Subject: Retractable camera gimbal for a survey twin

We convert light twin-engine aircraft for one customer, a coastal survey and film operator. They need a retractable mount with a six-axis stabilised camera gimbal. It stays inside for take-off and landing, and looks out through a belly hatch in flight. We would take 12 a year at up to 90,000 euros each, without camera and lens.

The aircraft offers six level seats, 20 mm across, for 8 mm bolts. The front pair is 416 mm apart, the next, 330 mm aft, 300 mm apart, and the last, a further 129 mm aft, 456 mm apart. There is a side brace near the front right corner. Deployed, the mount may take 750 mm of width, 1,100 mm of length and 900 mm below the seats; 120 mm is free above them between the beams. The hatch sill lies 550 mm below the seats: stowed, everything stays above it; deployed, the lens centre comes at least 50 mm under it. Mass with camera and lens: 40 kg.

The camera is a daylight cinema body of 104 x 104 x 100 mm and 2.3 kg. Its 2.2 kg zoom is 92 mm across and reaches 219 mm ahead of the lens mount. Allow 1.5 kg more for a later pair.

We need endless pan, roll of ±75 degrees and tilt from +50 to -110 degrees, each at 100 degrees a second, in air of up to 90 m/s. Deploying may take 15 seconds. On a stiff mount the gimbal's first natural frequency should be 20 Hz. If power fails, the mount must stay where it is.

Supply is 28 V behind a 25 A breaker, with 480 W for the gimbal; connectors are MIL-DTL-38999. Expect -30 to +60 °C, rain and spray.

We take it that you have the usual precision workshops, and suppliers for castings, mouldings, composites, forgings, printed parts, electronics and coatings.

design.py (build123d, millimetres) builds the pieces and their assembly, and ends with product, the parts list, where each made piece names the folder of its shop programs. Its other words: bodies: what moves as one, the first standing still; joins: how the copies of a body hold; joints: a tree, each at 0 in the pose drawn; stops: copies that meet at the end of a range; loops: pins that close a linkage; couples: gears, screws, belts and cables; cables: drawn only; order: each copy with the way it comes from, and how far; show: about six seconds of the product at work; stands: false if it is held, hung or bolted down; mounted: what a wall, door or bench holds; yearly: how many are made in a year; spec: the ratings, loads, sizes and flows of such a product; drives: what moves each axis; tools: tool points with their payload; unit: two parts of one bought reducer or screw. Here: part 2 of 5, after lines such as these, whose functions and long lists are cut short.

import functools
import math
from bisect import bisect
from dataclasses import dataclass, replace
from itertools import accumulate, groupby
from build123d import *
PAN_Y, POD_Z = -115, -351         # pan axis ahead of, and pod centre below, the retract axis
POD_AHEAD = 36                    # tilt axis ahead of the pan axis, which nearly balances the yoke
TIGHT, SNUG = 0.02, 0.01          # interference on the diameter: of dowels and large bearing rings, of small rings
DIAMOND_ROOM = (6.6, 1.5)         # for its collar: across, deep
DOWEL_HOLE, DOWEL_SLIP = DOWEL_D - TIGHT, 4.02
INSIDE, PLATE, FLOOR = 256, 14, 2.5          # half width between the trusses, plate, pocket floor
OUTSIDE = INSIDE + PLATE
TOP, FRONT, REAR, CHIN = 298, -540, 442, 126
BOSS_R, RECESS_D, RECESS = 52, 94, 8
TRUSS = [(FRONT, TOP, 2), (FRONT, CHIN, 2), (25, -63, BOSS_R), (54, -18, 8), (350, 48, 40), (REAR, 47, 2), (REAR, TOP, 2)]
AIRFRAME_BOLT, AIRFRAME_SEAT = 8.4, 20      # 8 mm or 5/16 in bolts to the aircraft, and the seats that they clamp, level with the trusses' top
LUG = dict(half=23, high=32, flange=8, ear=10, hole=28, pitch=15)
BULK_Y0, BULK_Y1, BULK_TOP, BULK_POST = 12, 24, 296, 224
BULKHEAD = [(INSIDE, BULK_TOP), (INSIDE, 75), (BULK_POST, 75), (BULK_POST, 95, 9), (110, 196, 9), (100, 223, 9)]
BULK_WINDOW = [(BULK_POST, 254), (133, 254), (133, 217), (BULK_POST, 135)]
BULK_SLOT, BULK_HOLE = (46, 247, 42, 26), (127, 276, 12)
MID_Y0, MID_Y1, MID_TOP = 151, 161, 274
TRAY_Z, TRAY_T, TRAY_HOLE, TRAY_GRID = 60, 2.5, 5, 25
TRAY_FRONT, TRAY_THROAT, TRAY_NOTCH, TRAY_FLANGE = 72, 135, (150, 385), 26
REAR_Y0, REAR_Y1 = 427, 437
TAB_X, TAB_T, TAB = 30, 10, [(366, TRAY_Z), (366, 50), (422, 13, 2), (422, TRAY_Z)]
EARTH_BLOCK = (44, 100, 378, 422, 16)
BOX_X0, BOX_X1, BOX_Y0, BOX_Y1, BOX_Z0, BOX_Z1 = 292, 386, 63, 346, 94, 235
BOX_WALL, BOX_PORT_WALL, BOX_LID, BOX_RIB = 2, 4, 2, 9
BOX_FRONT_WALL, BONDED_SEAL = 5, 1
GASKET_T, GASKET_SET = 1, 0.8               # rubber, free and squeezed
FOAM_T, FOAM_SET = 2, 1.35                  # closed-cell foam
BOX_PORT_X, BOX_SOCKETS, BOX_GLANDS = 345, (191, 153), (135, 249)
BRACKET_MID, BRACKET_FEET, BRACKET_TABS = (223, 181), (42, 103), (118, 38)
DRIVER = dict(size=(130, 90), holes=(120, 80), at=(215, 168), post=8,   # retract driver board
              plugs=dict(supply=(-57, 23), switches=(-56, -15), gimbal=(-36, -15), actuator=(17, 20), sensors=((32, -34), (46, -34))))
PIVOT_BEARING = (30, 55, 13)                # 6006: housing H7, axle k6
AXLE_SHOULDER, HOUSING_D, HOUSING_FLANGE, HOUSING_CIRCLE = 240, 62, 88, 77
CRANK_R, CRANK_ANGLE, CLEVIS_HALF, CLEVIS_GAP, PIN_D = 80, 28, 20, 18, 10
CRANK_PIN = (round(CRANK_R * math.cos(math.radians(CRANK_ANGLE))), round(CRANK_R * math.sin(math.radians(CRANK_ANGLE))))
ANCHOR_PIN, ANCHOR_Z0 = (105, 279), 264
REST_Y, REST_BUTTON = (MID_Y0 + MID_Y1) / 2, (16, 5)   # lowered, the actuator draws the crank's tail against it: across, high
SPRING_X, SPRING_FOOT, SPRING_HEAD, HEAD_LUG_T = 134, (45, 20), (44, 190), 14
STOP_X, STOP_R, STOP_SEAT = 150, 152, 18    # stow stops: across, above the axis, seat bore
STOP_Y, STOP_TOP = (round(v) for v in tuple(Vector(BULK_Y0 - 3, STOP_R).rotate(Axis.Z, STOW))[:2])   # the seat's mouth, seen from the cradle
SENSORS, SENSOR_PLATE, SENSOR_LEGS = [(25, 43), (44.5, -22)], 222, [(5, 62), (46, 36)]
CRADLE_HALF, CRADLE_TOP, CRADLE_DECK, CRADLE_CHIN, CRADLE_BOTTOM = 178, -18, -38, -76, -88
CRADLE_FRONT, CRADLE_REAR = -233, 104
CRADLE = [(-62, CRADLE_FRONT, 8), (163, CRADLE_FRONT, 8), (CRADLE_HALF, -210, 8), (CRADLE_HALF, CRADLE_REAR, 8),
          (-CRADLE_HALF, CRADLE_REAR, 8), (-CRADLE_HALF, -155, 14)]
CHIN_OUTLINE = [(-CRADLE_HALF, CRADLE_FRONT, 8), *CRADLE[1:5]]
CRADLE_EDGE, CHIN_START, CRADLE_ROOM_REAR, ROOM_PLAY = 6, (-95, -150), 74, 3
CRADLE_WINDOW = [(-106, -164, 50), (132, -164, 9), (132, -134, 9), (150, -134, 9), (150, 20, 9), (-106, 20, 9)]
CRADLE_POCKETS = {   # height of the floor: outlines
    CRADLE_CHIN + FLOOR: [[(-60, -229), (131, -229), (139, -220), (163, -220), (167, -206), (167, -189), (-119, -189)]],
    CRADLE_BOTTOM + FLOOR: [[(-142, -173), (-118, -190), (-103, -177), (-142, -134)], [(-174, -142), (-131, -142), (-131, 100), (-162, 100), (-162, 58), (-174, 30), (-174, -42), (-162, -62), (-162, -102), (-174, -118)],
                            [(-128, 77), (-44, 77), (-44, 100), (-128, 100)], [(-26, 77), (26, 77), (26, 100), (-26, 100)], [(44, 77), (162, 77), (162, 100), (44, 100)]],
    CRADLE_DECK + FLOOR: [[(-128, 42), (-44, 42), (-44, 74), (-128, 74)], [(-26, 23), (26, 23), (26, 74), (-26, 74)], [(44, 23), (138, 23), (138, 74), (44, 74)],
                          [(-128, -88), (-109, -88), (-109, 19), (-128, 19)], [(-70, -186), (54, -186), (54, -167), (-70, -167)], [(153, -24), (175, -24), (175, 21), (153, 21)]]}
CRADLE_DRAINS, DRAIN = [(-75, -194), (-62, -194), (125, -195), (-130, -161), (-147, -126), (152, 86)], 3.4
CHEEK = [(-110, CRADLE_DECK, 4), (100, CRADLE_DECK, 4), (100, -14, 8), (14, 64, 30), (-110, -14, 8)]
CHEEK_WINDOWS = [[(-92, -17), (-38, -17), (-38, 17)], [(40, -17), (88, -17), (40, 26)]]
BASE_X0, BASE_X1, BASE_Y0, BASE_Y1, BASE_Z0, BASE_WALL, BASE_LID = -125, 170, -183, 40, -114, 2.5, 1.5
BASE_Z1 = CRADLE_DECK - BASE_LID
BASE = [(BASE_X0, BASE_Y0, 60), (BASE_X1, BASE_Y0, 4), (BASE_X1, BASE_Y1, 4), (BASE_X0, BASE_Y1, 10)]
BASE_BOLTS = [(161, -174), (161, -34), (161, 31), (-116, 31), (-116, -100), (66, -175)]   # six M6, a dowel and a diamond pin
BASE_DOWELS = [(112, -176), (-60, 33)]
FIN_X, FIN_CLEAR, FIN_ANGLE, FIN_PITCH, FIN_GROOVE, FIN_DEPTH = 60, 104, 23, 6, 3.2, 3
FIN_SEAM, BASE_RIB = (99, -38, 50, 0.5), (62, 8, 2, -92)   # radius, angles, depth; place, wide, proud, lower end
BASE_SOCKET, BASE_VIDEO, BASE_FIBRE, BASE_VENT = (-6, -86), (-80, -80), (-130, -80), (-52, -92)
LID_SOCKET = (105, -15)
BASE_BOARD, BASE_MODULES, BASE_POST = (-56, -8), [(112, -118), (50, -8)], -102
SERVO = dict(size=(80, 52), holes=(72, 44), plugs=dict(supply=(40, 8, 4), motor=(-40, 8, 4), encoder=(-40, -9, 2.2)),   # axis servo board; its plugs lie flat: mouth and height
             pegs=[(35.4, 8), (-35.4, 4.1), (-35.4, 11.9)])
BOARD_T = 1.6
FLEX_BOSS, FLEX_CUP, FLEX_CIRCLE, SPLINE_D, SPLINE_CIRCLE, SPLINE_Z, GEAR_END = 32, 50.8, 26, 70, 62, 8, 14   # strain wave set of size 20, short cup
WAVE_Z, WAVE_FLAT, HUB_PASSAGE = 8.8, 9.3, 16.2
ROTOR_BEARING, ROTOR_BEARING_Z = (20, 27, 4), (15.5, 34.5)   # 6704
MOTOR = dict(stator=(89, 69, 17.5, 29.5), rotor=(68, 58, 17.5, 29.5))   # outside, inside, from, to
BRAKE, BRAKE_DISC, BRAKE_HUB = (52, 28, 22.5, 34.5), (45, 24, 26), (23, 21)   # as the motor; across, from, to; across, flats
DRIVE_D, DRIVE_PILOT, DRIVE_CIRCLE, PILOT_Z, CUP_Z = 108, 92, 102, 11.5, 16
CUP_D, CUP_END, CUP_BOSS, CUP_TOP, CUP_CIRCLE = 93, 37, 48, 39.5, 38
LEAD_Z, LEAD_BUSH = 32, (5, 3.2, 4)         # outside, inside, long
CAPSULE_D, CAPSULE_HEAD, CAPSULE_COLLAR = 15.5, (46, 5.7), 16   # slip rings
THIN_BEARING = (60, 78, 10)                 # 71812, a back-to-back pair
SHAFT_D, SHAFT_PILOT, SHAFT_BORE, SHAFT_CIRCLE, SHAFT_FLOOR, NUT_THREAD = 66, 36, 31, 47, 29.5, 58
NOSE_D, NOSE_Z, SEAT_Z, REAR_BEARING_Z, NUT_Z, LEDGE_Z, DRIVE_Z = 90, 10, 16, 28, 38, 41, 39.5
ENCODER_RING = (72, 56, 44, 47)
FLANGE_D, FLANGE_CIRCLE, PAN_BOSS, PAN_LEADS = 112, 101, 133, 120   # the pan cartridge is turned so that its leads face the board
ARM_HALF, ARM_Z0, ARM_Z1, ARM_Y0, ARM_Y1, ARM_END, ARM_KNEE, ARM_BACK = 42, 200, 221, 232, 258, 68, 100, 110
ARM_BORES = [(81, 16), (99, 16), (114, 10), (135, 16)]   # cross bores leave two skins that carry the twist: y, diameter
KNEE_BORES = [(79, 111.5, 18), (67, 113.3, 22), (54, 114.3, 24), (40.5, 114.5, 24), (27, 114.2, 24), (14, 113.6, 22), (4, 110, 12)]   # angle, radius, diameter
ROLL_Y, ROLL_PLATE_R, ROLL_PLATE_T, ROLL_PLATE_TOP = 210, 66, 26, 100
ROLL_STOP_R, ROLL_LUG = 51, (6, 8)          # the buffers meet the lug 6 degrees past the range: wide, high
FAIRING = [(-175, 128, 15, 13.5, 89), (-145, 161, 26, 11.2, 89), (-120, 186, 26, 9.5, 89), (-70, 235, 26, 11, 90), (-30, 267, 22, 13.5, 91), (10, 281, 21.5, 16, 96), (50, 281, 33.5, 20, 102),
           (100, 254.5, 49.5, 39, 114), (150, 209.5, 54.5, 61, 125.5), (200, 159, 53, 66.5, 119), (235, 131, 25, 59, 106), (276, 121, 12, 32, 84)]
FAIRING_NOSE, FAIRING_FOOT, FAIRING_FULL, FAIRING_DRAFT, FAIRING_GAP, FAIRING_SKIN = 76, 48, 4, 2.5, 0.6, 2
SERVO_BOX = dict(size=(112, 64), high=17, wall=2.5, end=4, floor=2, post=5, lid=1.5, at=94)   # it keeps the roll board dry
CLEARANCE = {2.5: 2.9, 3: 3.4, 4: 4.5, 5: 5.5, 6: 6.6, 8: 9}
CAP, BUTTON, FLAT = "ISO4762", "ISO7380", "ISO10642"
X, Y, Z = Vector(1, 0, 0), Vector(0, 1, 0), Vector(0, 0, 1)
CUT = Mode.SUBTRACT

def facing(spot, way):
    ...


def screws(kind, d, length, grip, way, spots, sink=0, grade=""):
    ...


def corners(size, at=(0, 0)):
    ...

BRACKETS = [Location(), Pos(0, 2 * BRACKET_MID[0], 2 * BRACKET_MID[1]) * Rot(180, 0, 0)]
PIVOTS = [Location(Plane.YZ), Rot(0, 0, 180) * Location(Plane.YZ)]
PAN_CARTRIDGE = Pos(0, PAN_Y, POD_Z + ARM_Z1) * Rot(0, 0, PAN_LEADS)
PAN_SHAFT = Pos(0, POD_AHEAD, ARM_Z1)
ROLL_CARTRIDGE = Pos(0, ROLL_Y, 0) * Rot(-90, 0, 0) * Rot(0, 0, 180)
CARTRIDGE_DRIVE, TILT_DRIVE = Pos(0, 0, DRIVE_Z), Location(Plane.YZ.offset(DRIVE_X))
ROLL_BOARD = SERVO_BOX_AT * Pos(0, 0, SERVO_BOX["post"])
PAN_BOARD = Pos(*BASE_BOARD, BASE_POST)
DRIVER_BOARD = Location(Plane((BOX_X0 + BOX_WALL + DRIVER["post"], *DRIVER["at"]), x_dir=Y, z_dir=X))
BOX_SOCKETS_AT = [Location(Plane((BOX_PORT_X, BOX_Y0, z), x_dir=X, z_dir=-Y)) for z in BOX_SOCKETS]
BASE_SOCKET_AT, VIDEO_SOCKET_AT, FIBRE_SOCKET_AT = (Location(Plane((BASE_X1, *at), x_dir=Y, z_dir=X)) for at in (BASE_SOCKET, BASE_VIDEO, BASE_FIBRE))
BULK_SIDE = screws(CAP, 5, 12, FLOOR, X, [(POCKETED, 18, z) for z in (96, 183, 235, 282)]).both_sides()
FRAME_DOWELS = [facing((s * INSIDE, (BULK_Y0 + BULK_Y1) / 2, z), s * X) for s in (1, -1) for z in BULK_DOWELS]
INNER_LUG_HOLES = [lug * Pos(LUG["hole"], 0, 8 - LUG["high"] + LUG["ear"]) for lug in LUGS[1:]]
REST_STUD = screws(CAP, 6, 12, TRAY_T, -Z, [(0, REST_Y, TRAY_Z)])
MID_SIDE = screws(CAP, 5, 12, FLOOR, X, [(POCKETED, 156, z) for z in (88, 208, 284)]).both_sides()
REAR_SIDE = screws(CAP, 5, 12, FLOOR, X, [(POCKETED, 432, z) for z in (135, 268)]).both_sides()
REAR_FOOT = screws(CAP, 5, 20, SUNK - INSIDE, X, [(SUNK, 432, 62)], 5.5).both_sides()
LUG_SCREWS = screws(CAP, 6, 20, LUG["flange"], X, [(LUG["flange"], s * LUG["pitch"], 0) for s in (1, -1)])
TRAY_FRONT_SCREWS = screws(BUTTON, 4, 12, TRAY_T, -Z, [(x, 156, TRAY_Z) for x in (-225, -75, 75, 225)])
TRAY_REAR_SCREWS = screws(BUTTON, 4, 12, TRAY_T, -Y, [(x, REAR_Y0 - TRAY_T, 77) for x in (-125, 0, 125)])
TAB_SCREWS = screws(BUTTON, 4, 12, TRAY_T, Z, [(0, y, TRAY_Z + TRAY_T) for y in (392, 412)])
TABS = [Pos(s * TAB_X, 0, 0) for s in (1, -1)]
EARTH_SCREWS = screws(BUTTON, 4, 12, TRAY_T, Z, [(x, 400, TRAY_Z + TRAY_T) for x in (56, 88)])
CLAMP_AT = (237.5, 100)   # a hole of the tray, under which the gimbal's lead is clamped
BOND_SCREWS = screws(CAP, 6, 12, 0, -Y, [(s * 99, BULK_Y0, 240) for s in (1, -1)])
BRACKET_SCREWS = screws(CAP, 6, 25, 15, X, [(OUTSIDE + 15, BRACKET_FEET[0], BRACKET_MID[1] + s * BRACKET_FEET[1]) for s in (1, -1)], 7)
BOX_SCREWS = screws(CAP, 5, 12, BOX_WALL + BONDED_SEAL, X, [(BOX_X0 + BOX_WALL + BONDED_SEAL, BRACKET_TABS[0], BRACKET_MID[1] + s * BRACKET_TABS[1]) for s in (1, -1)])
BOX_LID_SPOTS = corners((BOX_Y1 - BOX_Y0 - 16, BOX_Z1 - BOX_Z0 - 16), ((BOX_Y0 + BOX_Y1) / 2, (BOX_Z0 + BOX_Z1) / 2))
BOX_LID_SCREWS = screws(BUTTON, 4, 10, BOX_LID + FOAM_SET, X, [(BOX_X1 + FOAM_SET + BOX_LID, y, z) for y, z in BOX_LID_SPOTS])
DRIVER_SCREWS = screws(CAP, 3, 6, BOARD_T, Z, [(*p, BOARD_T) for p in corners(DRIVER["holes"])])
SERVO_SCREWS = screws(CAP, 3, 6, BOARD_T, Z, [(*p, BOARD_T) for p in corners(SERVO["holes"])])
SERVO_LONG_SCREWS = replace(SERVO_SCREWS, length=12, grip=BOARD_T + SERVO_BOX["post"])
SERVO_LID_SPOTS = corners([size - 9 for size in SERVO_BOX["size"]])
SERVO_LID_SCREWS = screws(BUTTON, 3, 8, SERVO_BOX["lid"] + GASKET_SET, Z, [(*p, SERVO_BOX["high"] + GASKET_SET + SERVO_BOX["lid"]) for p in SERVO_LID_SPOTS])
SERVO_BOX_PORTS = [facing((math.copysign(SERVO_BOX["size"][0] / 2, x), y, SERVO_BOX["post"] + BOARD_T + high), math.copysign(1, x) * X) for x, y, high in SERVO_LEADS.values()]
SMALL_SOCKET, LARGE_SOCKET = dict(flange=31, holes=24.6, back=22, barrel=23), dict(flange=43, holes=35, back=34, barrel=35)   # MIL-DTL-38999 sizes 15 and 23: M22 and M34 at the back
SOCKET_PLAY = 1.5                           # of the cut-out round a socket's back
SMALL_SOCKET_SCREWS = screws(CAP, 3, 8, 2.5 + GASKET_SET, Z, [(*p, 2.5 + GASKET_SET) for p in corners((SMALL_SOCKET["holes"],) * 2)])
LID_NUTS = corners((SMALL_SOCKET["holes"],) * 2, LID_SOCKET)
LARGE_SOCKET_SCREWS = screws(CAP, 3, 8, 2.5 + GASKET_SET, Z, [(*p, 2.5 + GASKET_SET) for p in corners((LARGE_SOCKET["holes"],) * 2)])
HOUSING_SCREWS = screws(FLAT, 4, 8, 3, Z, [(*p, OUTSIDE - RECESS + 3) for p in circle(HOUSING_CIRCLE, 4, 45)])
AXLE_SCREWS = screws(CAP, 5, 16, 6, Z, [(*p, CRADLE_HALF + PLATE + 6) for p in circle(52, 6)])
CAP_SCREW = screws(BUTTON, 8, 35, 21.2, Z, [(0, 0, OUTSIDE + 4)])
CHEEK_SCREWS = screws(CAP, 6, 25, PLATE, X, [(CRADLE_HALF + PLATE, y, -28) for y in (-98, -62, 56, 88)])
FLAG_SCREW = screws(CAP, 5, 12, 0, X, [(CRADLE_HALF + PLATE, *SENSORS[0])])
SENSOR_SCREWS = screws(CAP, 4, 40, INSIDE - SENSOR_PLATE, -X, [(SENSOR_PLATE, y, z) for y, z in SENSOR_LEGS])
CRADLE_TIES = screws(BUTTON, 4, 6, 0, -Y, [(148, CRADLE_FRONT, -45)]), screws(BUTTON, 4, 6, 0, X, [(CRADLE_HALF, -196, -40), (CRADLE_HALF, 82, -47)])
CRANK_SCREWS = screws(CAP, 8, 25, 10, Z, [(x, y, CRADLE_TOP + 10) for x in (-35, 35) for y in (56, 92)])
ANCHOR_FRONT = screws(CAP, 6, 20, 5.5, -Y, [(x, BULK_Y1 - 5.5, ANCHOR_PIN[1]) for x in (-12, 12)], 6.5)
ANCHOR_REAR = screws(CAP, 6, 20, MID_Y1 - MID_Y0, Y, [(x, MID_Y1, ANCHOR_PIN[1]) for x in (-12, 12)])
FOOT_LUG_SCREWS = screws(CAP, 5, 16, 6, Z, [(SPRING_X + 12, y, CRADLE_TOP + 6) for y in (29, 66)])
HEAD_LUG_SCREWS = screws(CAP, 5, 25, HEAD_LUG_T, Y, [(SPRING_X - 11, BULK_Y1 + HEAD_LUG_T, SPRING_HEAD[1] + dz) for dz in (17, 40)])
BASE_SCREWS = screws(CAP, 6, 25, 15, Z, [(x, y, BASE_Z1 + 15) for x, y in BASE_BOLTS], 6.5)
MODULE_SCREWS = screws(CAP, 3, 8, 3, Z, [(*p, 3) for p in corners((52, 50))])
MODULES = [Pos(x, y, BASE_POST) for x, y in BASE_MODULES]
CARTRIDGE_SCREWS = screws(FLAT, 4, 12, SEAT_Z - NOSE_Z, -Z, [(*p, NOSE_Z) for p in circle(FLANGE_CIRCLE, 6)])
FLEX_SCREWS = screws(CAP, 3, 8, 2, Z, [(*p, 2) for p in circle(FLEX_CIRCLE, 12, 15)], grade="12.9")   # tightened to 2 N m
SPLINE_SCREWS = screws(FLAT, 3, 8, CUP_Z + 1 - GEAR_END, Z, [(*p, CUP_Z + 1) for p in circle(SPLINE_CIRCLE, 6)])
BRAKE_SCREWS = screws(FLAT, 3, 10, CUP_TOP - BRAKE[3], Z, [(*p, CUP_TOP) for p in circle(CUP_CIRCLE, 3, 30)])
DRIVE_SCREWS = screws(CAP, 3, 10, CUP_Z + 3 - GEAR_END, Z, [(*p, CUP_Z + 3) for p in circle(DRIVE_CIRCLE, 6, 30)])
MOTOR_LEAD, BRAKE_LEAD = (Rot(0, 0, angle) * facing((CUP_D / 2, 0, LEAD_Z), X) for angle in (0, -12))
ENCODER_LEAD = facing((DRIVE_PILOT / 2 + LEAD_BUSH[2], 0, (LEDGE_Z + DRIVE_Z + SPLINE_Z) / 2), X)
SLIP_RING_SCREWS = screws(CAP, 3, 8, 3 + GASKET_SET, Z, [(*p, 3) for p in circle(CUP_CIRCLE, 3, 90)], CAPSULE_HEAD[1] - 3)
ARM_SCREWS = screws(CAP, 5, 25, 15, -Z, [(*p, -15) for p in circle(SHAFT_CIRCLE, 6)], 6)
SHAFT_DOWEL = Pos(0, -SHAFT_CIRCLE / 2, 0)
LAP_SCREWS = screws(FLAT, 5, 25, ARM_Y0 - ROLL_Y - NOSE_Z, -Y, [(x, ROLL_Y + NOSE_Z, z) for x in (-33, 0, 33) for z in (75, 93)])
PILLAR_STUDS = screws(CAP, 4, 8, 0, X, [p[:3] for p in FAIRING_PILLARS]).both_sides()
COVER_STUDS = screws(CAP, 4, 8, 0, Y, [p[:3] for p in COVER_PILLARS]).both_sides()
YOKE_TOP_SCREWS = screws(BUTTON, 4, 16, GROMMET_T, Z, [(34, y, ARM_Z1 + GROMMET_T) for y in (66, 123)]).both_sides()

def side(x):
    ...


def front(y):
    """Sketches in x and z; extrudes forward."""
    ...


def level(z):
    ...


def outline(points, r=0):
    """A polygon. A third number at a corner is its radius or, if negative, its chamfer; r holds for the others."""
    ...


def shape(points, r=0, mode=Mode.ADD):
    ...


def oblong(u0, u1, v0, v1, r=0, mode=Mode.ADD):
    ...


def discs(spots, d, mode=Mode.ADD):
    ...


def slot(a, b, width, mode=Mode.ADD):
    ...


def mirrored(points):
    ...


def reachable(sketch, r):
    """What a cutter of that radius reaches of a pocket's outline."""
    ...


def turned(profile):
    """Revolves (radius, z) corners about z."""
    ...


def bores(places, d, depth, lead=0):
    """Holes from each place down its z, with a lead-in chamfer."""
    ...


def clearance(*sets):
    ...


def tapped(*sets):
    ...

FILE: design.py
def make_attachment_lug():
    half, foot = LUG["half"], 8 - LUG["high"]
    with BuildPart() as part:
        with BuildSketch(level(foot)):
            shape([(0, -half), (LUG["hole"] + half, -half, half), (LUG["hole"] + half, half, half), (0, half)])
        extrude(amount=LUG["ear"])
        with BuildSketch(level(foot)):
            oblong(0, LUG["flange"], -half, half)
        extrude(amount=LUG["high"])
        with BuildSketch(level(foot)):
            discs([(LUG["hole"], 0)], 30)
        extrude(amount=-5)
        bores([Pos(LUG["hole"], 0, foot + LUG["ear"])], AIRFRAME_BOLT, LUG["high"])
        clearance(LUG_SCREWS)
    return part.part


def make_lug_spacer():
    """It carries an inner lug's bolt up through the top plate"""
    long = TOP - INNER_LUG_HOLES[0].position.Z
    with BuildPart() as part:
        turned([(AIRFRAME_BOLT / 2, 0, -0.5), (AIRFRAME_SEAT / 2, 0, -0.5), (AIRFRAME_SEAT / 2, long, -0.5), (AIRFRAME_BOLT / 2, long, -0.5)])
    return part.part


def make_bulkhead():
    stops = [(s * STOP_X, STOP_R) for s in (1, -1)]
    with BuildPart() as part:
        with BuildSketch(front(BULK_Y1)):
            half = BULKHEAD[:4] + [(176, STOP_R - 15, 9), (STOP_X - 15, STOP_R - 15, 12), (STOP_X - 15, 174, 9)] + BULKHEAD[4:]
            shape(half + mirrored(half))
            x, z, wide, high = BULK_SLOT
            for s, window in ((1, BULK_WINDOW), (-1, mirrored(BULK_WINDOW))):
                shape(window, 7, CUT)
                oblong(s * x - wide / 2, s * x + wide / 2, z - high / 2, z + high / 2, 7, CUT)
        extrude(amount=BULK_Y1 - BULK_Y0)
        with BuildSketch(front(BULK_Y1)):   # lightening pockets
            for s in (1, -1):
                oblong(s * 138, s * 238, 258, BULK_TOP - 4, 7)
                oblong(s * 28, s * 116, 264, BULK_TOP - 4, 7)
                slot((s * 180, 156), (s * 220, 118), 22)
                slot((s * 240, 114), (s * 240, 166), 24)
                slot((s * 240, 200), (s * 240, 218), 24)
        extrude(amount=BULK_Y1 - BULK_Y0 - FLOOR, mode=CUT)
        bores([facing((s * BULK_HOLE[0], BULK_Y1, BULK_HOLE[1]), Y) for s in (1, -1)], BULK_HOLE[2], PLATE)
        bores([facing((x, BULK_Y0, z), -Y) for x, z in stops], STOP_SEAT, PLATE, 0.5)
        bores(FRAME_DOWELS, DOWEL_HOLE, 7)
        clearance(ANCHOR_FRONT)
        tapped(BULK_SIDE, BOND_SCREWS, HEAD_LUG_SCREWS)
    return part.part


def make_actuator_frame():
    foot, rail0, rail1, post, wall = TRAY_Z + TRAY_T, 134, 162, 122, 18
    with BuildPart() as part:
        with BuildSketch(front(MID_Y1)):
            half = [(40, BULK_TOP, 3), (50, MID_TOP, 7), (INSIDE - 26, MID_TOP, 7), (INSIDE - wall, BULK_TOP, 3), (INSIDE, BULK_TOP), (INSIDE, foot)]
            shape(half + mirrored(half))
            for s in (1, -1):
                oblong(s * 10, s * (post - 12), rail1, MID_TOP - 16, 7, CUT)
                oblong(s * (post + 12), s * (INSIDE - wall), rail1 - 10, MID_TOP - 16, 7, CUT)
                oblong(s * (post + 12), s * (INSIDE - wall), foot + wall, rail0, 7, CUT)
                oblong(s * 6, s * (post - 12), foot + wall, rail0, 7, CUT)   # a strut between these two backs the rest button
        extrude(amount=MID_Y1 - MID_Y0)
        with BuildSketch(front(MID_Y1)):   # lightening pockets
            for s in (1, -1):
                slot((s * 14, (rail0 + rail1) / 2), (s * (post - 23), (rail0 + rail1) / 2), rail1 - rail0 - 6)
                slot((s * post, foot + wall), (s * post, MID_TOP - 16), 18)
                slot((s * (post + 20), rail0 + 9), (s * 230, rail0 + 9), 13)
                slot((s * 56, MID_TOP - 8), (s * 230, MID_TOP - 8), 11)
                slot((s * 90, foot + wall / 2), (s * 210, foot + wall / 2), 13)
        extrude(amount=MID_Y1 - MID_Y0 - FLOOR, mode=CUT)
        clearance(ANCHOR_REAR)
        tapped(MID_SIDE, TRAY_FRONT_SCREWS, REST_STUD)
    return part.part


def make_rear_member():
    bar, sill = 16, 96
    with BuildPart() as part:
        with BuildSketch(front(REAR_Y1)):
            oblong(-INSIDE, INSIDE, TRUSS[5][1], BULK_TOP)
            for s in (1, -1):
                oblong(s * bar / 2, s * (INSIDE - bar), sill, BULK_TOP - bar, 12, CUT)
        extrude(amount=REAR_Y1 - REAR_Y0)
        with BuildSketch(front(REAR_Y1)):   # lightening pockets
            for s in (1, -1):
                oblong(s * 8, s * 117, 51, sill - 4, 7)
                oblong(s * 133, s * 238, 51, sill - 4, 7)
                slot((s * 16, BULK_TOP - bar / 2), (s * 226, BULK_TOP - bar / 2), bar - 5)
        extrude(amount=REAR_Y1 - REAR_Y0 - FLOOR, mode=CUT)
        tapped(REAR_SIDE, REAR_FOOT, TRAY_REAR_SCREWS)
    return part.part


def tray_half(rear):
    edge = INSIDE - 1
    return [(0, TRAY_THROAT), (185, TRAY_THROAT, 10), (210, TRAY_FRONT, 6), (edge, TRAY_FRONT, 3), (edge, TRAY_NOTCH[1], 3), (*TRAY_NOTCH, 12), (TRAY_NOTCH[0], rear)][1:]


def tray_perforations():
    spots = [(i * TRAY_GRID + TRAY_GRID / 2, 175 + j * TRAY_GRID) for i in range(-10, 10) for j in range(9)]
    return spots + [(s * CLAMP_AT[0], CLAMP_AT[1] + k * TRAY_GRID) for s in (1, -1) for k in (0, 1)]


def make_tray():
    bend = 2 * TRAY_T
    with BuildPart() as part:
        with BuildSketch(level(TRAY_Z)):
            half = tray_half(REAR_Y0 - bend)
            shape(half + mirrored(half))
            discs(tray_perforations(), TRAY_HOLE, CUT)
        extrude(amount=TRAY_T)
        with BuildSketch(side(-TRAY_NOTCH[0])):
            top = TRAY_Z + TRAY_FLANGE
            shape([(REAR_Y0 - bend, TRAY_Z), (REAR_Y0, TRAY_Z, bend), (REAR_Y0, top), (REAR_Y0 - TRAY_T, top),
                   (REAR_Y0 - TRAY_T, TRAY_Z + TRAY_T, TRAY_T), (REAR_Y0 - bend, TRAY_Z + TRAY_T)])
        extrude(amount=2 * TRAY_NOTCH[0])
        clearance(TRAY_FRONT_SCREWS, TRAY_REAR_SCREWS, TAB_SCREWS.at(*TABS), EARTH_SCREWS, REST_STUD)
    return part.part


def make_tray_tab():
    with BuildPart() as part:
        with BuildSketch(side(-TAB_T / 2)):
            shape(TAB)
        extrude(amount=TAB_T)
        tapped(TAB_SCREWS)
    return part.part


def make_earth_block():
    with BuildPart() as part:
        with BuildSketch(level(TRAY_Z)):
            oblong(*EARTH_BLOCK[:4], 3)
        extrude(amount=-EARTH_BLOCK[4])
        with BuildSketch(level(TRAY_Z)):   # lightening pockets
            for y in (EARTH_BLOCK[2] + 9, EARTH_BLOCK[3] - 9):
                slot((EARTH_BLOCK[0] + 9, y), (EARTH_BLOCK[1] - 9, y), 13)
        extrude(amount=FLOOR - EARTH_BLOCK[4], mode=CUT)
        tapped(EARTH_SCREWS)
    return part.part


def make_box_bracket():
    (y, z), (tab_y, tab_z), mid = BRACKET_FEET, BRACKET_TABS, BRACKET_MID[1]
    with BuildPart() as part:
        with BuildSketch(side(OUTSIDE)):
            half = [(60, 60, 7), (y - 16, z + 1, 4), (y + 2, z + 13, 4), (82, 64, 7), (82, tab_z + 10, 7), (tab_y + 10, tab_z + 10, 6), (tab_y + 10, tab_z - 10, 6), (76, tab_z - 10, 7)]
            shape([(u, mid + v, r) for u, v, r in half] + [(u, mid - v, r) for u, v, r in half[::-1]])
        extrude(amount=BOX_X0 - OUTSIDE)
        with BuildSketch(side(OUTSIDE)):   # lightening pockets
            slot((68, mid - 18), (68, mid + 18), 11)
            for s in (1, -1):
                slot((70, mid + s * tab_z), (tab_y - 13, mid + s * tab_z), 14)
                slot((70, mid + s * 58), (52, mid + s * 87), 14)
        extrude(amount=BOX_X0 - FLOOR - OUTSIDE, mode=CUT)
        clearance(BRACKET_SCREWS)
        tapped(BOX_SCREWS)
    return part.part


def make_control_box():
    with BuildPart() as part:
        with BuildSketch(side(BOX_X0)):
            oblong(BOX_Y0, BOX_Y1, BOX_Z0, BOX_Z1, 5)
        extrude(amount=BOX_X1 - BOX_X0)
        with BuildSketch(side(BOX_X1)) as room:
            oblong(BOX_Y0 + BOX_FRONT_WALL, BOX_Y1 - BOX_WALL, BOX_Z0 + BOX_PORT_WALL, BOX_Z1 - BOX_WALL)
            discs(BOX_LID_SPOTS, 16, CUT)
            reachable(room, 8.5)
        extrude(amount=BOX_X0 + BOX_WALL - BOX_X1, mode=CUT)
        with BuildSketch(side(BOX_X0 + BOX_WALL)):
            discs(corners(DRIVER["holes"], DRIVER["at"]), 7)
        extrude(amount=DRIVER["post"])
        bores(BOX_SOCKETS_AT, SMALL_SOCKET["back"] + SOCKET_PLAY, BOX_FRONT_WALL + 1)
        bores([facing((BOX_PORT_X, y, BOX_Z0), -Z) for y in BOX_GLANDS], 20, BOX_PORT_WALL + 1)
        clearance(BOX_SCREWS.at(*BRACKETS))
        tapped(BOX_LID_SCREWS, DRIVER_SCREWS.at(DRIVER_BOARD), SMALL_SOCKET_SCREWS.at(*BOX_SOCKETS_AT))
    return part.part


def make_box_lid():
    with BuildPart() as part:
        with BuildSketch(side(BOX_X1 + FOAM_SET)):
            oblong(BOX_Y0, BOX_Y1, BOX_Z0, BOX_Z1, 5)
        extrude(amount=BOX_LID)
        with BuildSketch(side(BOX_X1 + FOAM_SET)):   # pads that the screws clamp
            discs(BOX_LID_SPOTS, 8)
        extrude(amount=-FOAM_SET)
        with BuildSketch(side(BOX_X1 + FOAM_SET)):   # a rib keeps it flat on the gasket
            for inset, mode in ((8, Mode.ADD), (10, CUT)):
                oblong(BOX_Y0 + inset, BOX_Y1 - inset, BOX_Z0 + inset, BOX_Z1 - inset, 42 - inset, mode)
        extrude(amount=-BOX_RIB)
        clearance(BOX_LID_SCREWS)
    return part.part


def make_box_gasket():
    with BuildPart() as part:
        with BuildSketch(side(BOX_X1)):
            oblong(BOX_Y0, BOX_Y1, BOX_Z0, BOX_Z1, 5)
            oblong(BOX_Y0 + 6, BOX_Y1 - 6, BOX_Z0 + 6, BOX_Z1 - 6, -16, CUT)
            discs(BOX_LID_SPOTS, 8.4, CUT)
        extrude(amount=FOAM_T)
    return part.part


def board(size):
    with BuildPart() as part:
        with BuildSketch():
            Rectangle(*size["size"])
            discs(corners(size["holes"]), 3.2, CUT)
            if "pegs" in size:   # of the flat plugs
                discs(size["pegs"], 3, CUT)
        extrude(amount=BOARD_T)
    return part.part


def make_retract_driver_board():
    return board(DRIVER)


def make_servo_board():
    return board(SERVO)


# ================================================================ retract axis
def make_pivot_housing():
    seat, end, face = (PIVOT_BEARING[1] - TIGHT) / 2, AXLE_SHOULDER + PIVOT_BEARING[2], OUTSIDE - RECESS
    body = HOUSING_D / 2 - 0.02
    with BuildPart() as part:
        turned([(seat, AXLE_SHOULDER - 2, -0.5), (body, AXLE_SHOULDER - 2, -0.8), (body, face), (HOUSING_FLANGE / 2, face), (HOUSING_FLANGE / 2, face + 3, -0.5),
                (33, face + 3), (33, OUTSIDE, -1), (24.5, OUTSIDE, -0.5), (24.5, end), (seat, end)])
        clearance(HOUSING_SCREWS)
    return part.part


def make_pivot_cap():
    end = AXLE_SHOULDER + PIVOT_BEARING[2]
    with BuildPart() as part:
        turned([(4.5, end), (18.5, end, -0.5), (18.5, end + 4), (24, end + 4, -0.5), (24, OUTSIDE + 6, -2), (8, OUTSIDE + 6, -0.5), (8, OUTSIDE + 4), (4.5, OUTSIDE + 4)])
    return part.part


def make_stub_axle():
    face, journal, end = CRADLE_HALF + PLATE, (PIVOT_BEARING[0] + SNUG) / 2, AXLE_SHOULDER + PIVOT_BEARING[2] - 0.2
    with BuildPart() as part:
        turned([(0, face + 38), (12.5, face + 38), (12.5, face - 5, -0.5), (14.98, face - 5, -0.5), (14.98, face), (31, face), (31, face + 6, -0.5), (17.5, face + 6, 2),
                (17.5, AXLE_SHOULDER, -0.5), (journal, AXLE_SHOULDER), (journal, end, -0.8), (0, end)])
        clearance(AXLE_SCREWS)
        tapped(CAP_SCREW)
    return part.part


def make_cradle_cheek():
    with BuildPart() as part:
        with BuildSketch(side(CRADLE_HALF)):
            shape(CHEEK)
            for window in CHEEK_WINDOWS:
                shape(window, 5, CUT)
        extrude(amount=PLATE)
        bores([facing((CRADLE_HALF + PLATE, 0, 0), X), facing((CRADLE_HALF, 0, 0), -X)], 30, PLATE, 0.5)
        clearance(CHEEK_SCREWS)
        tapped(replace(AXLE_SCREWS, length=PLATE + 6).at(PIVOTS[0]), replace(FLAG_SCREW, length=PLATE))
    return part.part


def rounded_below(points, z):
    with BuildPart() as part:
        extrude(level(z) * outline(points), amount=CRADLE_TOP - z)
        fillet(part.faces().sort_by(Axis.Z)[0].edges(), CRADLE_EDGE)
    return part.part


def make_cradle():
    (x, y), far = CHIN_START, CRADLE_HALF + 20
    with BuildPart() as part:
        add(rounded_below(CRADLE, CRADLE_BOTTOM))
        add(block(x, far, CRADLE_FRONT - 20, y, CRADLE_BOTTOM, CRADLE_CHIN + CRADLE_EDGE).cut(rounded_below(CHIN_OUTLINE, CRADLE_CHIN)), mode=CUT)
        with BuildSketch(level(CRADLE_BOTTOM)):
            left, ahead = BASE_X0 - ROOM_PLAY, BASE_Y0 - ROOM_PLAY
            shape([(left, ahead, BASE[0][2] + ROOM_PLAY), (far, ahead), (far, CRADLE_ROOM_REAR), (left, CRADLE_ROOM_REAR, 20)])
        extrude(amount=CRADLE_DECK - CRADLE_BOTTOM, mode=CUT)
        with BuildSketch(level(CRADLE_TOP)):
            shape(CRADLE_WINDOW)
        extrude(amount=CRADLE_DECK - CRADLE_TOP, mode=CUT)
        for floor, pockets in CRADLE_POCKETS.items():   # lightening pockets
            with BuildSketch(level(CRADLE_TOP)):
                for pocket in pockets:
                    shape(pocket, 8.5)
            extrude(amount=floor - CRADLE_TOP, mode=CUT)
        bores([Pos(x, y, CRADLE_TOP) for x, y in CRADLE_DRAINS], DRAIN, CRADLE_TOP - CRADLE_BOTTOM)
        clearance(BASE_SCREWS)
        tapped(*CRADLE_TIES)
        bores([Pos(x, y, CRADLE_TOP) for x, y in BASE_DOWELS], DOWEL_SLIP, CRADLE_TOP - CRADLE_DECK)
        tapped(CHEEK_SCREWS.both_sides(), CRANK_SCREWS, FOOT_LUG_SCREWS, screws(CAP, 6, 10, 0, Z, [(s * STOP_X, STOP_Y, CRADLE_TOP) for s in (1, -1)]))
    return part.part


def make_crank():
    (y, z), tail, top = CRANK_PIN, REST_Y + 9, TRAY_Z - REST_BUTTON[1]
    with BuildPart() as part:
        with BuildSketch(side(-CLEVIS_HALF)):
            shape([(46, CRADLE_TOP), (102, CRADLE_TOP), (102, top - 28, 20), (tail, top - 9, 3), (tail, top), (y - 14, top, 14), (46, CRADLE_TOP + 10)])
        extrude(amount=2 * CLEVIS_HALF)
        with BuildSketch(level(CRADLE_TOP)):
            oblong(-45, 45, 46, 102)
        extrude(amount=10)
        with BuildSketch(level(z - 24)):
            oblong(-CLEVIS_GAP / 2, CLEVIS_GAP / 2, 30, REST_Y - 10, 6.5)
        extrude(amount=50, mode=CUT)
        bores([facing((CLEVIS_HALF, y, z), X)], PIN_D, 2 * CLEVIS_HALF, 0.5)
        bores([facing((CLEVIS_HALF, 76, 6), X)], 24, 2 * CLEVIS_HALF)
        clearance(CRANK_SCREWS)
    return part.part


def make_anchor_bracket():
    y, z = ANCHOR_PIN
    with BuildPart() as part:
        with BuildSketch(level(ANCHOR_Z0)):
            oblong(-CLEVIS_HALF, CLEVIS_HALF, BULK_Y1, MID_Y0)
            oblong(-CLEVIS_GAP / 2, CLEVIS_GAP / 2, y - 22, y + 22, 6, CUT)
            oblong(5 - CLEVIS_HALF, CLEVIS_HALF - 5, BULK_Y1 + 20, y - 26, 6, CUT)
        extrude(amount=BULK_TOP - ANCHOR_Z0)
        bores([facing((CLEVIS_HALF, y, z), X)], PIN_D, 2 * CLEVIS_HALF, 0.5)
        tapped(ANCHOR_FRONT, ANCHOR_REAR)
    return part.part


def make_clevis_pin():
    r, grip = PIN_D / 2 - 0.02, 2 * CLEVIS_HALF + 0.2
    with BuildPart() as part:   # groove for a DIN 6799 clip of size 8
        turned([(0, 3), (7.5, 3, -0.5), (7.5, 0), (r, 0), (r, -grip), (4, -grip), (4, -grip - 1.1), (r, -grip - 1.1), (r, -grip - 4, -0.8), (0, -grip - 4)])
    return part.part


def make_spring_foot_lug():
    y, z = SPRING_FOOT
    with BuildPart() as part:
        with BuildSketch(side(SPRING_X + 5)):
            shape([(22, CRADLE_TOP), (73, CRADLE_TOP), (73, CRADLE_TOP + 6), (y + 11, CRADLE_TOP + 6, 4), (y + 8, z + 8, 7), (y - 8, z + 8, 7), (y - 8, CRADLE_TOP + 6, 3), (22, CRADLE_TOP + 6)])
        extrude(amount=14)
        clearance(FOOT_LUG_SCREWS)
        bores([facing((SPRING_X + 5, y, z), -X)], 6, 14)
    return part.part


def make_spring_head_lug():
    y, z = SPRING_HEAD
    with BuildPart() as part:
        with BuildSketch(side(SPRING_X - 17)):
            shape([(BULK_Y1, z - 8), (y + 8, z - 8, 7), (y + 8, z + 8, 7), (BULK_Y1 + HEAD_LUG_T, z + 8, 3), (BULK_Y1 + HEAD_LUG_T, z + 46), (BULK_Y1, z + 46)])
        extrude(amount=12)
        clearance(HEAD_LUG_SCREWS)
        bores([facing((SPRING_X - 5, y, z), X)], 6, 12)
    return part.part


def make_stop_pin():
    reach = STOP_TOP - CRADLE_TOP
    with BuildPart() as part:
        turned([(0, -10), (3, -10, -0.6), (3, -2), (2.3, -2), (2.3, 0), (7, 0), (7, reach, -0.5), (4.5, reach), (3, reach + 10, -0.5), (0, reach + 10)])
        with BuildSketch(level(reach - 8)):
            for s in (1, -1):
                oblong(s * 6, s * 10, -10, 10)
        extrude(amount=10, mode=CUT)
    return part.part


def make_sensor_bracket():
    with BuildPart() as part:
        with BuildSketch(side(SENSOR_PLATE)):
            shape([(-3, 70), (-3, 53), (17, 31), (32, 14), (33, -35), (54, -35), (54, 46), (20, 70)], 7)
        extrude(amount=6)
        with BuildSketch(side(SENSOR_PLATE)):
            discs(SENSOR_LEGS, 13)
        extrude(amount=INSIDE - SENSOR_PLATE)
        bores([facing((SENSOR_PLATE, y, z), -X) for y, z in SENSORS], 8, 6)
        clearance(SENSOR_SCREWS)
    return part.part


# ================================================================ gimbal base, pan and roll cartridge
def fin_grooves():
    """Centre lines of the grooves between the fins: they stop at the pan boss and at the rim."""
    way = Vector(-math.sin(math.radians(FIN_ANGLE)), math.cos(math.radians(FIN_ANGLE)))
    within = lambda p: FIN_X < p.X < BASE_X1 - 6 and BASE_Y0 + 6 < p.Y < BASE_Y1 - 6 and math.hypot(p.X, p.Y - PAN_Y) > FIN_CLEAR
    lines = []
    for k in range(30):
        start = Vector(way.Y, -way.X) * (k * FIN_PITCH)
        for inside, run in groupby((start + way * t for t in range(-240, 20)), within):
            if inside and len(run := list(run)) > 6:
                lines.append(((run[0].X, run[0].Y), (run[-1].X, run[-1].Y)))
    return lines

def make_gimbal_base():
    boss_z = POD_Z + ARM_Z1 + NOSE_Z
    with BuildPart() as part:
        with BuildSketch(level(BASE_Z0)):
            shape(BASE)
        extrude(amount=BASE_Z1 - BASE_Z0)
        x, wide, proud, foot = BASE_RIB
        with BuildSketch(level(foot)):
            flank = [(wide / 2, BASE_Y0 - proud, 3), (wide / 2 + 2 * proud, BASE_Y0, 6.5), (2 * wide, BASE_Y0), (2 * wide, BASE_Y0 + 1)]
            shape([(x + u, *rest) for u, *rest in flank + mirrored(flank)])
        extrude(amount=BASE_Z1 - foot)
        with BuildSketch(level(BASE_Z0)):
            discs([(0, PAN_Y)], PAN_BOSS)
        extrude(amount=boss_z - BASE_Z0)
        with BuildSketch(level(BASE_Z1)) as room:
            shape([(BASE_X0 + BASE_WALL, BASE_Y0 + BASE_WALL, BASE[0][2] - BASE_WALL), (BASE_X1 - 5, BASE_Y0 + BASE_WALL),
                   (BASE_X1 - 5, BASE_Y1 - BASE_WALL), (BASE_X0 + BASE_WALL, BASE_Y1 - BASE_WALL)])
            discs(BASE_BOLTS, 14, CUT)
            discs(BASE_DOWELS, 11, CUT)
            reachable(room, 6.5)
        extrude(amount=BASE_Z0 + BASE_WALL + FIN_DEPTH - BASE_Z1, mode=CUT)
        with BuildSketch(level(BASE_Z0 + BASE_WALL)) as thin:   # the floor is thick only over the fins and round the pan boss
            add(room.sketch_local)
            oblong(FIN_X - 5, BASE_X1, BASE_Y0, BASE_Y1, mode=CUT)
            discs([(0, PAN_Y)], PAN_BOSS, CUT)
            reachable(thin, 6.6)
        extrude(amount=FIN_DEPTH, mode=CUT)
        with BuildSketch(level(BASE_Z0 + BASE_WALL)):   # the power module's heat goes into the fins
            discs([BASE_MODULES[0]], 34)
        extrude(amount=BASE_POST - BASE_Z0 - BASE_WALL)
        posts = [SERVO_SCREWS.at(PAN_BOARD), MODULE_SCREWS.at(*MODULES)]
        with BuildSketch(level(BASE_Z0 + BASE_WALL)):
            discs([(p.position.X, p.position.Y) for s in posts for p in s.places], 7)
        extrude(amount=BASE_POST - BASE_Z0 - BASE_WALL)
        with BuildSketch(level(BASE_Z0)):
            for a, b in fin_grooves():
                slot(a, b, FIN_GROOVE)
        extrude(amount=FIN_DEPTH, mode=CUT)
        r, start, end, deep = FIN_SEAM
        with BuildSketch(level(BASE_Z0)):
            SlotArc(Edge.make_circle(r, Plane((0, PAN_Y)), start, end), FIN_GROOVE)
        extrude(amount=deep, mode=CUT)
        bores([PAN_CARTRIDGE * Pos(0, 0, 30)], FLANGE_D + 2, 30 - SEAT_Z)
        bores([PAN_CARTRIDGE * Pos(0, 0, SEAT_Z)], NOSE_D, SEAT_Z, 0.5)
        bores([BASE_SOCKET_AT, VIDEO_SOCKET_AT], LARGE_SOCKET["back"] + SOCKET_PLAY, 7)
        bores([FIBRE_SOCKET_AT], SMALL_SOCKET["back"] + SOCKET_PLAY, 7)
        bores([facing((BASE_VENT[0], BASE_Y0, BASE_VENT[1]), -Y)], 10, 4)
        bores([Pos(x, y, BASE_Z1) for x, y in BASE_DOWELS], DOWEL_HOLE, 10)
        clearance(CARTRIDGE_SCREWS.at(PAN_CARTRIDGE))
        tapped(BASE_SCREWS, LARGE_SOCKET_SCREWS.at(BASE_SOCKET_AT, VIDEO_SOCKET_AT), SMALL_SOCKET_SCREWS.at(FIBRE_SOCKET_AT), *posts)
    return part.part


def make_base_lid():
    with BuildPart() as part:
        with BuildSketch(level(BASE_Z1)):
            shape(BASE)
            discs(BASE_BOLTS, CLEARANCE[6], CUT)
            discs(BASE_DOWELS[:1], 4.4, CUT)
            discs(BASE_DOWELS[1:], DIAMOND_ROOM[0], CUT)
            discs([LID_SOCKET], SMALL_SOCKET["back"] + SOCKET_PLAY, CUT)
            discs(LID_NUTS, 4.2, CUT)
        extrude(amount=BASE_LID)
    return part.part


def make_joint_housing():
    seat, wide, nose, mouth, top = (THIN_BEARING[1] - SNUG) / 2, THIN_BEARING[2], NOSE_D / 2 - 0.02, DRIVE_PILOT / 2, DRIVE_Z + GEAR_END
    with BuildPart() as part:
        turned([(seat, NOSE_Z, -0.5), (nose, NOSE_Z, -0.5), (nose, SEAT_Z), (FLANGE_D / 2, SEAT_Z), (FLANGE_D / 2, SEAT_Z + 7), (seat + 4, SEAT_Z + 7),
                (seat + 4, NUT_Z), (mouth + 2.5, NUT_Z), (mouth + 2.5, top - 6), (DRIVE_D / 2, top - 6), (DRIVE_D / 2, top, -0.3), (mouth, top, -0.5), (mouth, LEDGE_Z),
                (seat, LEDGE_Z, -0.5), (seat, REAR_BEARING_Z), (seat - 2.5, REAR_BEARING_Z), (seat - 2.5, SEAT_Z + wide), (seat, SEAT_Z + wide)])
        bores([ENCODER_LEAD], LEAD_BUSH[0], LEAD_BUSH[2] + 1)
        tapped(CARTRIDGE_SCREWS, DRIVE_SCREWS.at(CARTRIDGE_DRIVE))
    return part.part


def flexspline_seat(z, end, room):
    """Corners of the recess that centres the flexspline's boss, from the mouth of the wall round its cup inward."""
    return [(FLEX_CUP / 2 + room, end, -0.3), (FLEX_CUP / 2 + room, z + 1), (FLEX_BOSS / 2 + 0.01, z + 1, -0.3), (FLEX_BOSS / 2 + 0.01, z)]


def make_joint_shaft():
    _, ring, ring_z, end = ENCODER_RING
    journal, pilot, relief = (THIN_BEARING[0] + SNUG) / 2, SHAFT_PILOT / 2 - 0.02, NUT_THREAD / 2 - 0.8
    with BuildPart() as part:
        turned([(SHAFT_BORE / 2, -3, -0.5), (pilot, -3, -0.5), (pilot, 0), (SHAFT_D / 2, 0, -0.8), (SHAFT_D / 2, SEAT_Z), (journal, SEAT_Z), (journal, NUT_Z - 1.5, -0.5),
                (relief, NUT_Z - 1.5), (relief, NUT_Z + 0.5), (NUT_THREAD / 2, NUT_Z + 0.5), (NUT_THREAD / 2, ring_z, -0.5), (ring / 2 - 0.02, ring_z), (ring / 2 - 0.02, end, -0.3),
                *flexspline_seat(DRIVE_Z, end, 0.6), (CAPSULE_COLLAR / 2, DRIVE_Z, -0.8), (CAPSULE_COLLAR / 2, SHAFT_FLOOR), (SHAFT_BORE / 2, SHAFT_FLOOR)])
        tapped(ARM_SCREWS, FLEX_SCREWS.at(CARTRIDGE_DRIVE))
        bores([SHAFT_DOWEL * Rot(180, 0, 0)], DOWEL_HOLE, 7)
    return part.part


# ================================================================ geared drive
def make_spline_plate():
    pilot, back, seat, z = DRIVE_PILOT / 2 - 0.02, MOTOR["stator"][0] / 2 - 0.02, (ROTOR_BEARING[1] - SNUG) / 2, ROTOR_BEARING_Z[0]
    spline, free, end = SPLINE_D / 2 + 0.01, FLEX_CUP / 2 + 0.6, z + ROTOR_BEARING[2]
    with BuildPart() as part:
        turned([(spline, PILOT_Z, -0.3), (pilot, PILOT_Z, -0.3), (pilot, GEAR_END), (DRIVE_D / 2, GEAR_END), (DRIVE_D / 2, CUP_Z), (back, CUP_Z), (back, CUP_Z + 1, -0.3),
                (seat + 3, CUP_Z + 1), (seat + 3, end), (seat, end, -0.3), (seat, z), (seat - 1.2, z), (seat - 1.2, GEAR_END + 0.5), (free, GEAR_END + 0.5), (free, GEAR_END), (spline, GEAR_END)])
        clearance(SPLINE_SCREWS, DRIVE_SCREWS)
    return part.part


def make_rotor_hub():
    """One flat drives the wave generator, which retaining compound keeps on, and two the brake's disc; the slip ring passes through it."""
    _, bore, _, end = MOTOR["rotor"]
    journal, rim, neck, (near, far) = (ROTOR_BEARING[0] + SNUG) / 2, bore / 2 - 0.02, BRAKE_HUB[0] / 2, ROTOR_BEARING_Z
    nose, shoulder, tail = ROTOR_BEARING[0] / 2 - 0.02, near + ROTOR_BEARING[2], far + ROTOR_BEARING[2]
    with BuildPart() as part:
        turned([(HUB_PASSAGE / 2, WAVE_Z), (nose, WAVE_Z, -0.3), (nose, near - 0.5), (journal, near), (journal, shoulder), (neck, shoulder), (neck, shoulder + 0.5),
                (rim, shoulder + 0.5, -0.3), (rim, end), (rim + 1, end), (rim + 1, end + 0.8), (rim - 2, end + 0.8), (rim - 2, shoulder + 2.5), (neck, shoulder + 2.5),
                (neck, far), (journal, far), (journal, tail, -0.3), (HUB_PASSAGE / 2, tail, -0.3)])
        with BuildSketch(level(WAVE_Z)):
            oblong(WAVE_FLAT, neck, -neck, neck)
        extrude(amount=GEAR_END + 0.2 - WAVE_Z, mode=CUT)
        with BuildSketch(level(far)):
            for s in (1, -1):
                oblong(s * BRAKE_HUB[1] / 2, s * BRAKE_HUB[0], -neck, neck)
        extrude(amount=shoulder + 2.5 - far, mode=CUT)
    return part.part


def make_motor_cup():
    stator, _, _, stator_end = MOTOR["stator"]
    seat, floor, end = (ROTOR_BEARING[1] - SNUG) / 2, ROTOR_BEARING_Z[1], ROTOR_BEARING_Z[1] + ROTOR_BEARING[2]
    with BuildPart() as part:
        turned([(stator / 2, CUP_Z, -0.3), (DRIVE_D / 2, CUP_Z), (DRIVE_D / 2, CUP_Z + 3, -0.3), (CUP_D / 2, CUP_Z + 3), (CUP_D / 2, CUP_END, -1.5), (CUP_BOSS / 2, CUP_END), (CUP_BOSS / 2, CUP_TOP, -0.3),
                (seat - 1.2, CUP_TOP), (seat - 1.2, end), (seat, end), (seat, floor, -0.3), (stator / 2 - 2, floor), (stator / 2 - 2, stator_end), (stator / 2, stator_end)])
        bores([MOTOR_LEAD, BRAKE_LEAD], LEAD_BUSH[0], LEAD_BUSH[2] + 1)
        clearance(DRIVE_SCREWS, BRAKE_SCREWS)
        tapped(SLIP_RING_SCREWS.at(Pos(0, 0, CUP_TOP + GASKET_SET)))
    return part.part


# ================================================================ yoke
def make_yoke_arm():
    knee = Vector(ARM_Y0 - ARM_KNEE, ARM_Z0 - ARM_KNEE)
    cross = [(y, (ARM_Z0 + ARM_Z1) / 2, d) for y, d in ARM_BORES] + [(*tuple(knee + Vector(r, 0).rotate(Axis.Z, angle))[:2], d) for angle, r, d in KNEE_BORES]
    with BuildPart() as part:
        with BuildSketch(side(-ARM_HALF)):
            shape([(2, ARM_Z0), (ARM_Y0, ARM_Z0, ARM_KNEE), (ARM_Y0, ARM_END), (ARM_Y1, ARM_END), (ARM_Y1, ARM_Z1, ARM_BACK), (2, ARM_Z1, -2)])
            for y, z, d in cross:
                discs([(y, z)], d, CUT)
        extrude(amount=2 * ARM_HALF)
        with BuildSketch(level(ARM_Z1)):   # cable way into the first cross bore
            slot((0, POD_AHEAD), (0, ARM_BORES[0][0] - 2), 14)
            discs([(0, POD_AHEAD)], SHAFT_BORE - 5)
        extrude(amount=-15, mode=CUT)
        bores([PAN_SHAFT], SHAFT_PILOT, 3.5)
        bores([PAN_SHAFT * SHAFT_DOWEL], DOWEL_SLIP, 7)
        clearance(ARM_SCREWS.at(PAN_SHAFT))
        tapped(LAP_SCREWS, PILLAR_STUDS, YOKE_TOP_SCREWS, SERVO_LONG_SCREWS.at(ROLL_BOARD))
    return part.part


def make_roll_plate():
    face, r, (wide, high) = ROLL_Y + NOSE_Z, ROLL_PLATE_R, ROLL_LUG
    with BuildPart() as part:
        with BuildSketch(front(face + ROLL_PLATE_T)):
            half = [(r, -r, 57), (r, 40, 40), (ARM_HALF, 78, 30), (ARM_HALF, ROLL_PLATE_TOP, 6)]
            shape(half + mirrored(half))
        extrude(amount=ROLL_PLATE_T)
        with BuildSketch(front(face + ROLL_PLATE_T)):
            oblong(-r, r, ARM_END - 0.5, ROLL_PLATE_TOP + 1)
            oblong(-r, r, -r, -24)
        extrude(amount=face + ROLL_PLATE_T - ARM_Y0, mode=CUT)
        with BuildSketch(front(face)):   # stop lug
            oblong(-wide / 2, wide / 2, ROLL_STOP_R - 4, ROLL_STOP_R + 5, 1)
        extrude(amount=high)
        bores([ROLL_CARTRIDGE * Pos(0, 0, NOSE_Z + ROLL_PLATE_T)], FLANGE_D + 2, NOSE_Z + ROLL_PLATE_T - SEAT_Z)
        bores([ROLL_CARTRIDGE * Pos(0, 0, SEAT_Z)], NOSE_D, SEAT_Z, 0.5)
        clearance(CARTRIDGE_SCREWS.at(ROLL_CARTRIDGE), LAP_SCREWS)
        tapped(PILLAR_STUDS, COVER_STUDS)
    return part.part


def servo_box_outline(inset_x=0, inset_y=0, mode=Mode.ADD):
    x, y = (size / 2 for size in SERVO_BOX["size"])
    oblong(inset_x - x, x - inset_x, inset_y - y, y - inset_y, 0 if inset_x else 4, mode)


def servo_box_room():
    with BuildSketch() as room:
        servo_box_outline(SERVO_BOX["end"], SERVO_BOX["wall"])
        discs(SERVO_LID_SPOTS, 9, CUT)
        reachable(room, 3.2)
    return room.sketch


def make_servo_box():
    high, floor = SERVO_BOX["high"], SERVO_BOX["floor"]
    with BuildPart() as part:
        with BuildSketch():
            servo_box_outline()
        extrude(amount=high)
        extrude(level(SERVO_BOX["post"]) * servo_box_room(), amount=high, dir=Z, mode=CUT)
        with BuildSketch(level(floor)) as deep:
            add(servo_box_room())
            for x, y in corners(SERVO["holes"]):
                slot((x, y), (x, math.copysign(SERVO_BOX["size"][1] / 2, y)), 7, CUT)
            reachable(deep, 3.3)
        extrude(amount=SERVO_BOX["post"] - floor, mode=CUT)
        bores(SERVO_BOX_PORTS, LEAD_BUSH[0], SERVO_BOX["end"] + 1)
        clearance(SERVO_LONG_SCREWS.at(Pos(0, 0, SERVO_BOX["post"])))
        tapped(SERVO_LID_SCREWS)
    return part.part


def make_servo_gasket():
    with BuildPart() as part:
        with BuildSketch(level(SERVO_BOX["high"])):
            servo_box_outline()
            add(servo_box_room(), mode=CUT)
            discs(SERVO_LID_SPOTS, CLEARANCE[3], CUT)
        extrude(amount=GASKET_T)
    return part.part


def make_servo_lid():
    with BuildPart() as part:
        with BuildSketch(level(SERVO_BOX["high"] + GASKET_SET)):
            servo_box_outline()
        extrude(amount=SERVO_BOX["lid"])
        clearance(SERVO_LID_SCREWS)
    return part.part


def fairing_row(along):
    """A section between the rows, on smooth curves through them."""
    k = max([0] + [i for i, row in enumerate(FAIRING[:-1]) if row[0] <= along])
    rate = lambda i, c: (FAIRING[i + 1][c] - FAIRING[i][c]) / (FAIRING[i + 1][0] - FAIRING[i][0])
    def slope(i, c):
        p, q = rate(max(i - 1, 0), c), rate(min(i, len(FAIRING) - 2), c)
        return 2 * p * q / (p + q) if p * q > 0 else 0
    a, b = FAIRING[k:k + 2]
    t, h = (along - a[0]) / (b[0] - a[0]), b[0] - a[0]
    return [(1 + 2 * t) * (1 - t) ** 2 * a[c] + t * (1 - t) ** 2 * h * slope(k, c) + t * t * (3 - 2 * t) * b[c] + t * t * (t - 1) * h * slope(k + 1, c) for c in range(1, 5)]


def fairing_section(u, half, count=36, past=6):
    """Points on the room's wall. u runs from 0 to 1 between the round ends, and to -1 and 2 at their tips; half is 1 for the cover, -1 for the fairing."""
    start, end = FAIRING[0][0] + FAIRING_NOSE, FAIRING[-1][0] - FAIRING_FOOT
    out = math.sin(math.pi / 2 * max(-u, u - 1, 0))
    along = start + (end - start) * min(max(u, 0), 1) + out * (-FAIRING_NOSE if u < 0 else FAIRING_FOOT)
    parting, below, above, wide = fairing_row(along)
    full, lean = (1 - out ** 2.5) ** 0.4, math.tan(math.radians(FAIRING_DRAFT))
    fine = [(wide * full + past * lean, -past, 0)]
    for k in range(601):
        c, s = math.cos(math.pi * k / 600), math.sin(math.pi * k / 600)
        t = (c ** FAIRING_FULL + s ** FAIRING_FULL) ** (-1 / FAIRING_FULL)
        rise = (above if half > 0 else below) * full * t * s
        fine.append(((wide * full - rise * lean) * t * c, rise, 20 * math.pi * k / 600))
    fine.append((-fine[0][0], -past, fine[-1][2]))
    run, points = [0, *accumulate(math.dist(a, b) for a, b in zip(fine, fine[1:]))], []
    for k in range(count + 1):
        i = min(bisect(run, goal := run[-1] * k / count), len(fine) - 1)
        x, rise, _ = (a + (b - a) * (goal - run[i - 1]) / (run[i] - run[i - 1]) for a, b in zip(fine[i - 1], fine[i]))
        points.append(Vector(x, along + math.copysign(3 * lean * out, -u) * rise, parting + half * rise))   # the tips have draft too
    return points
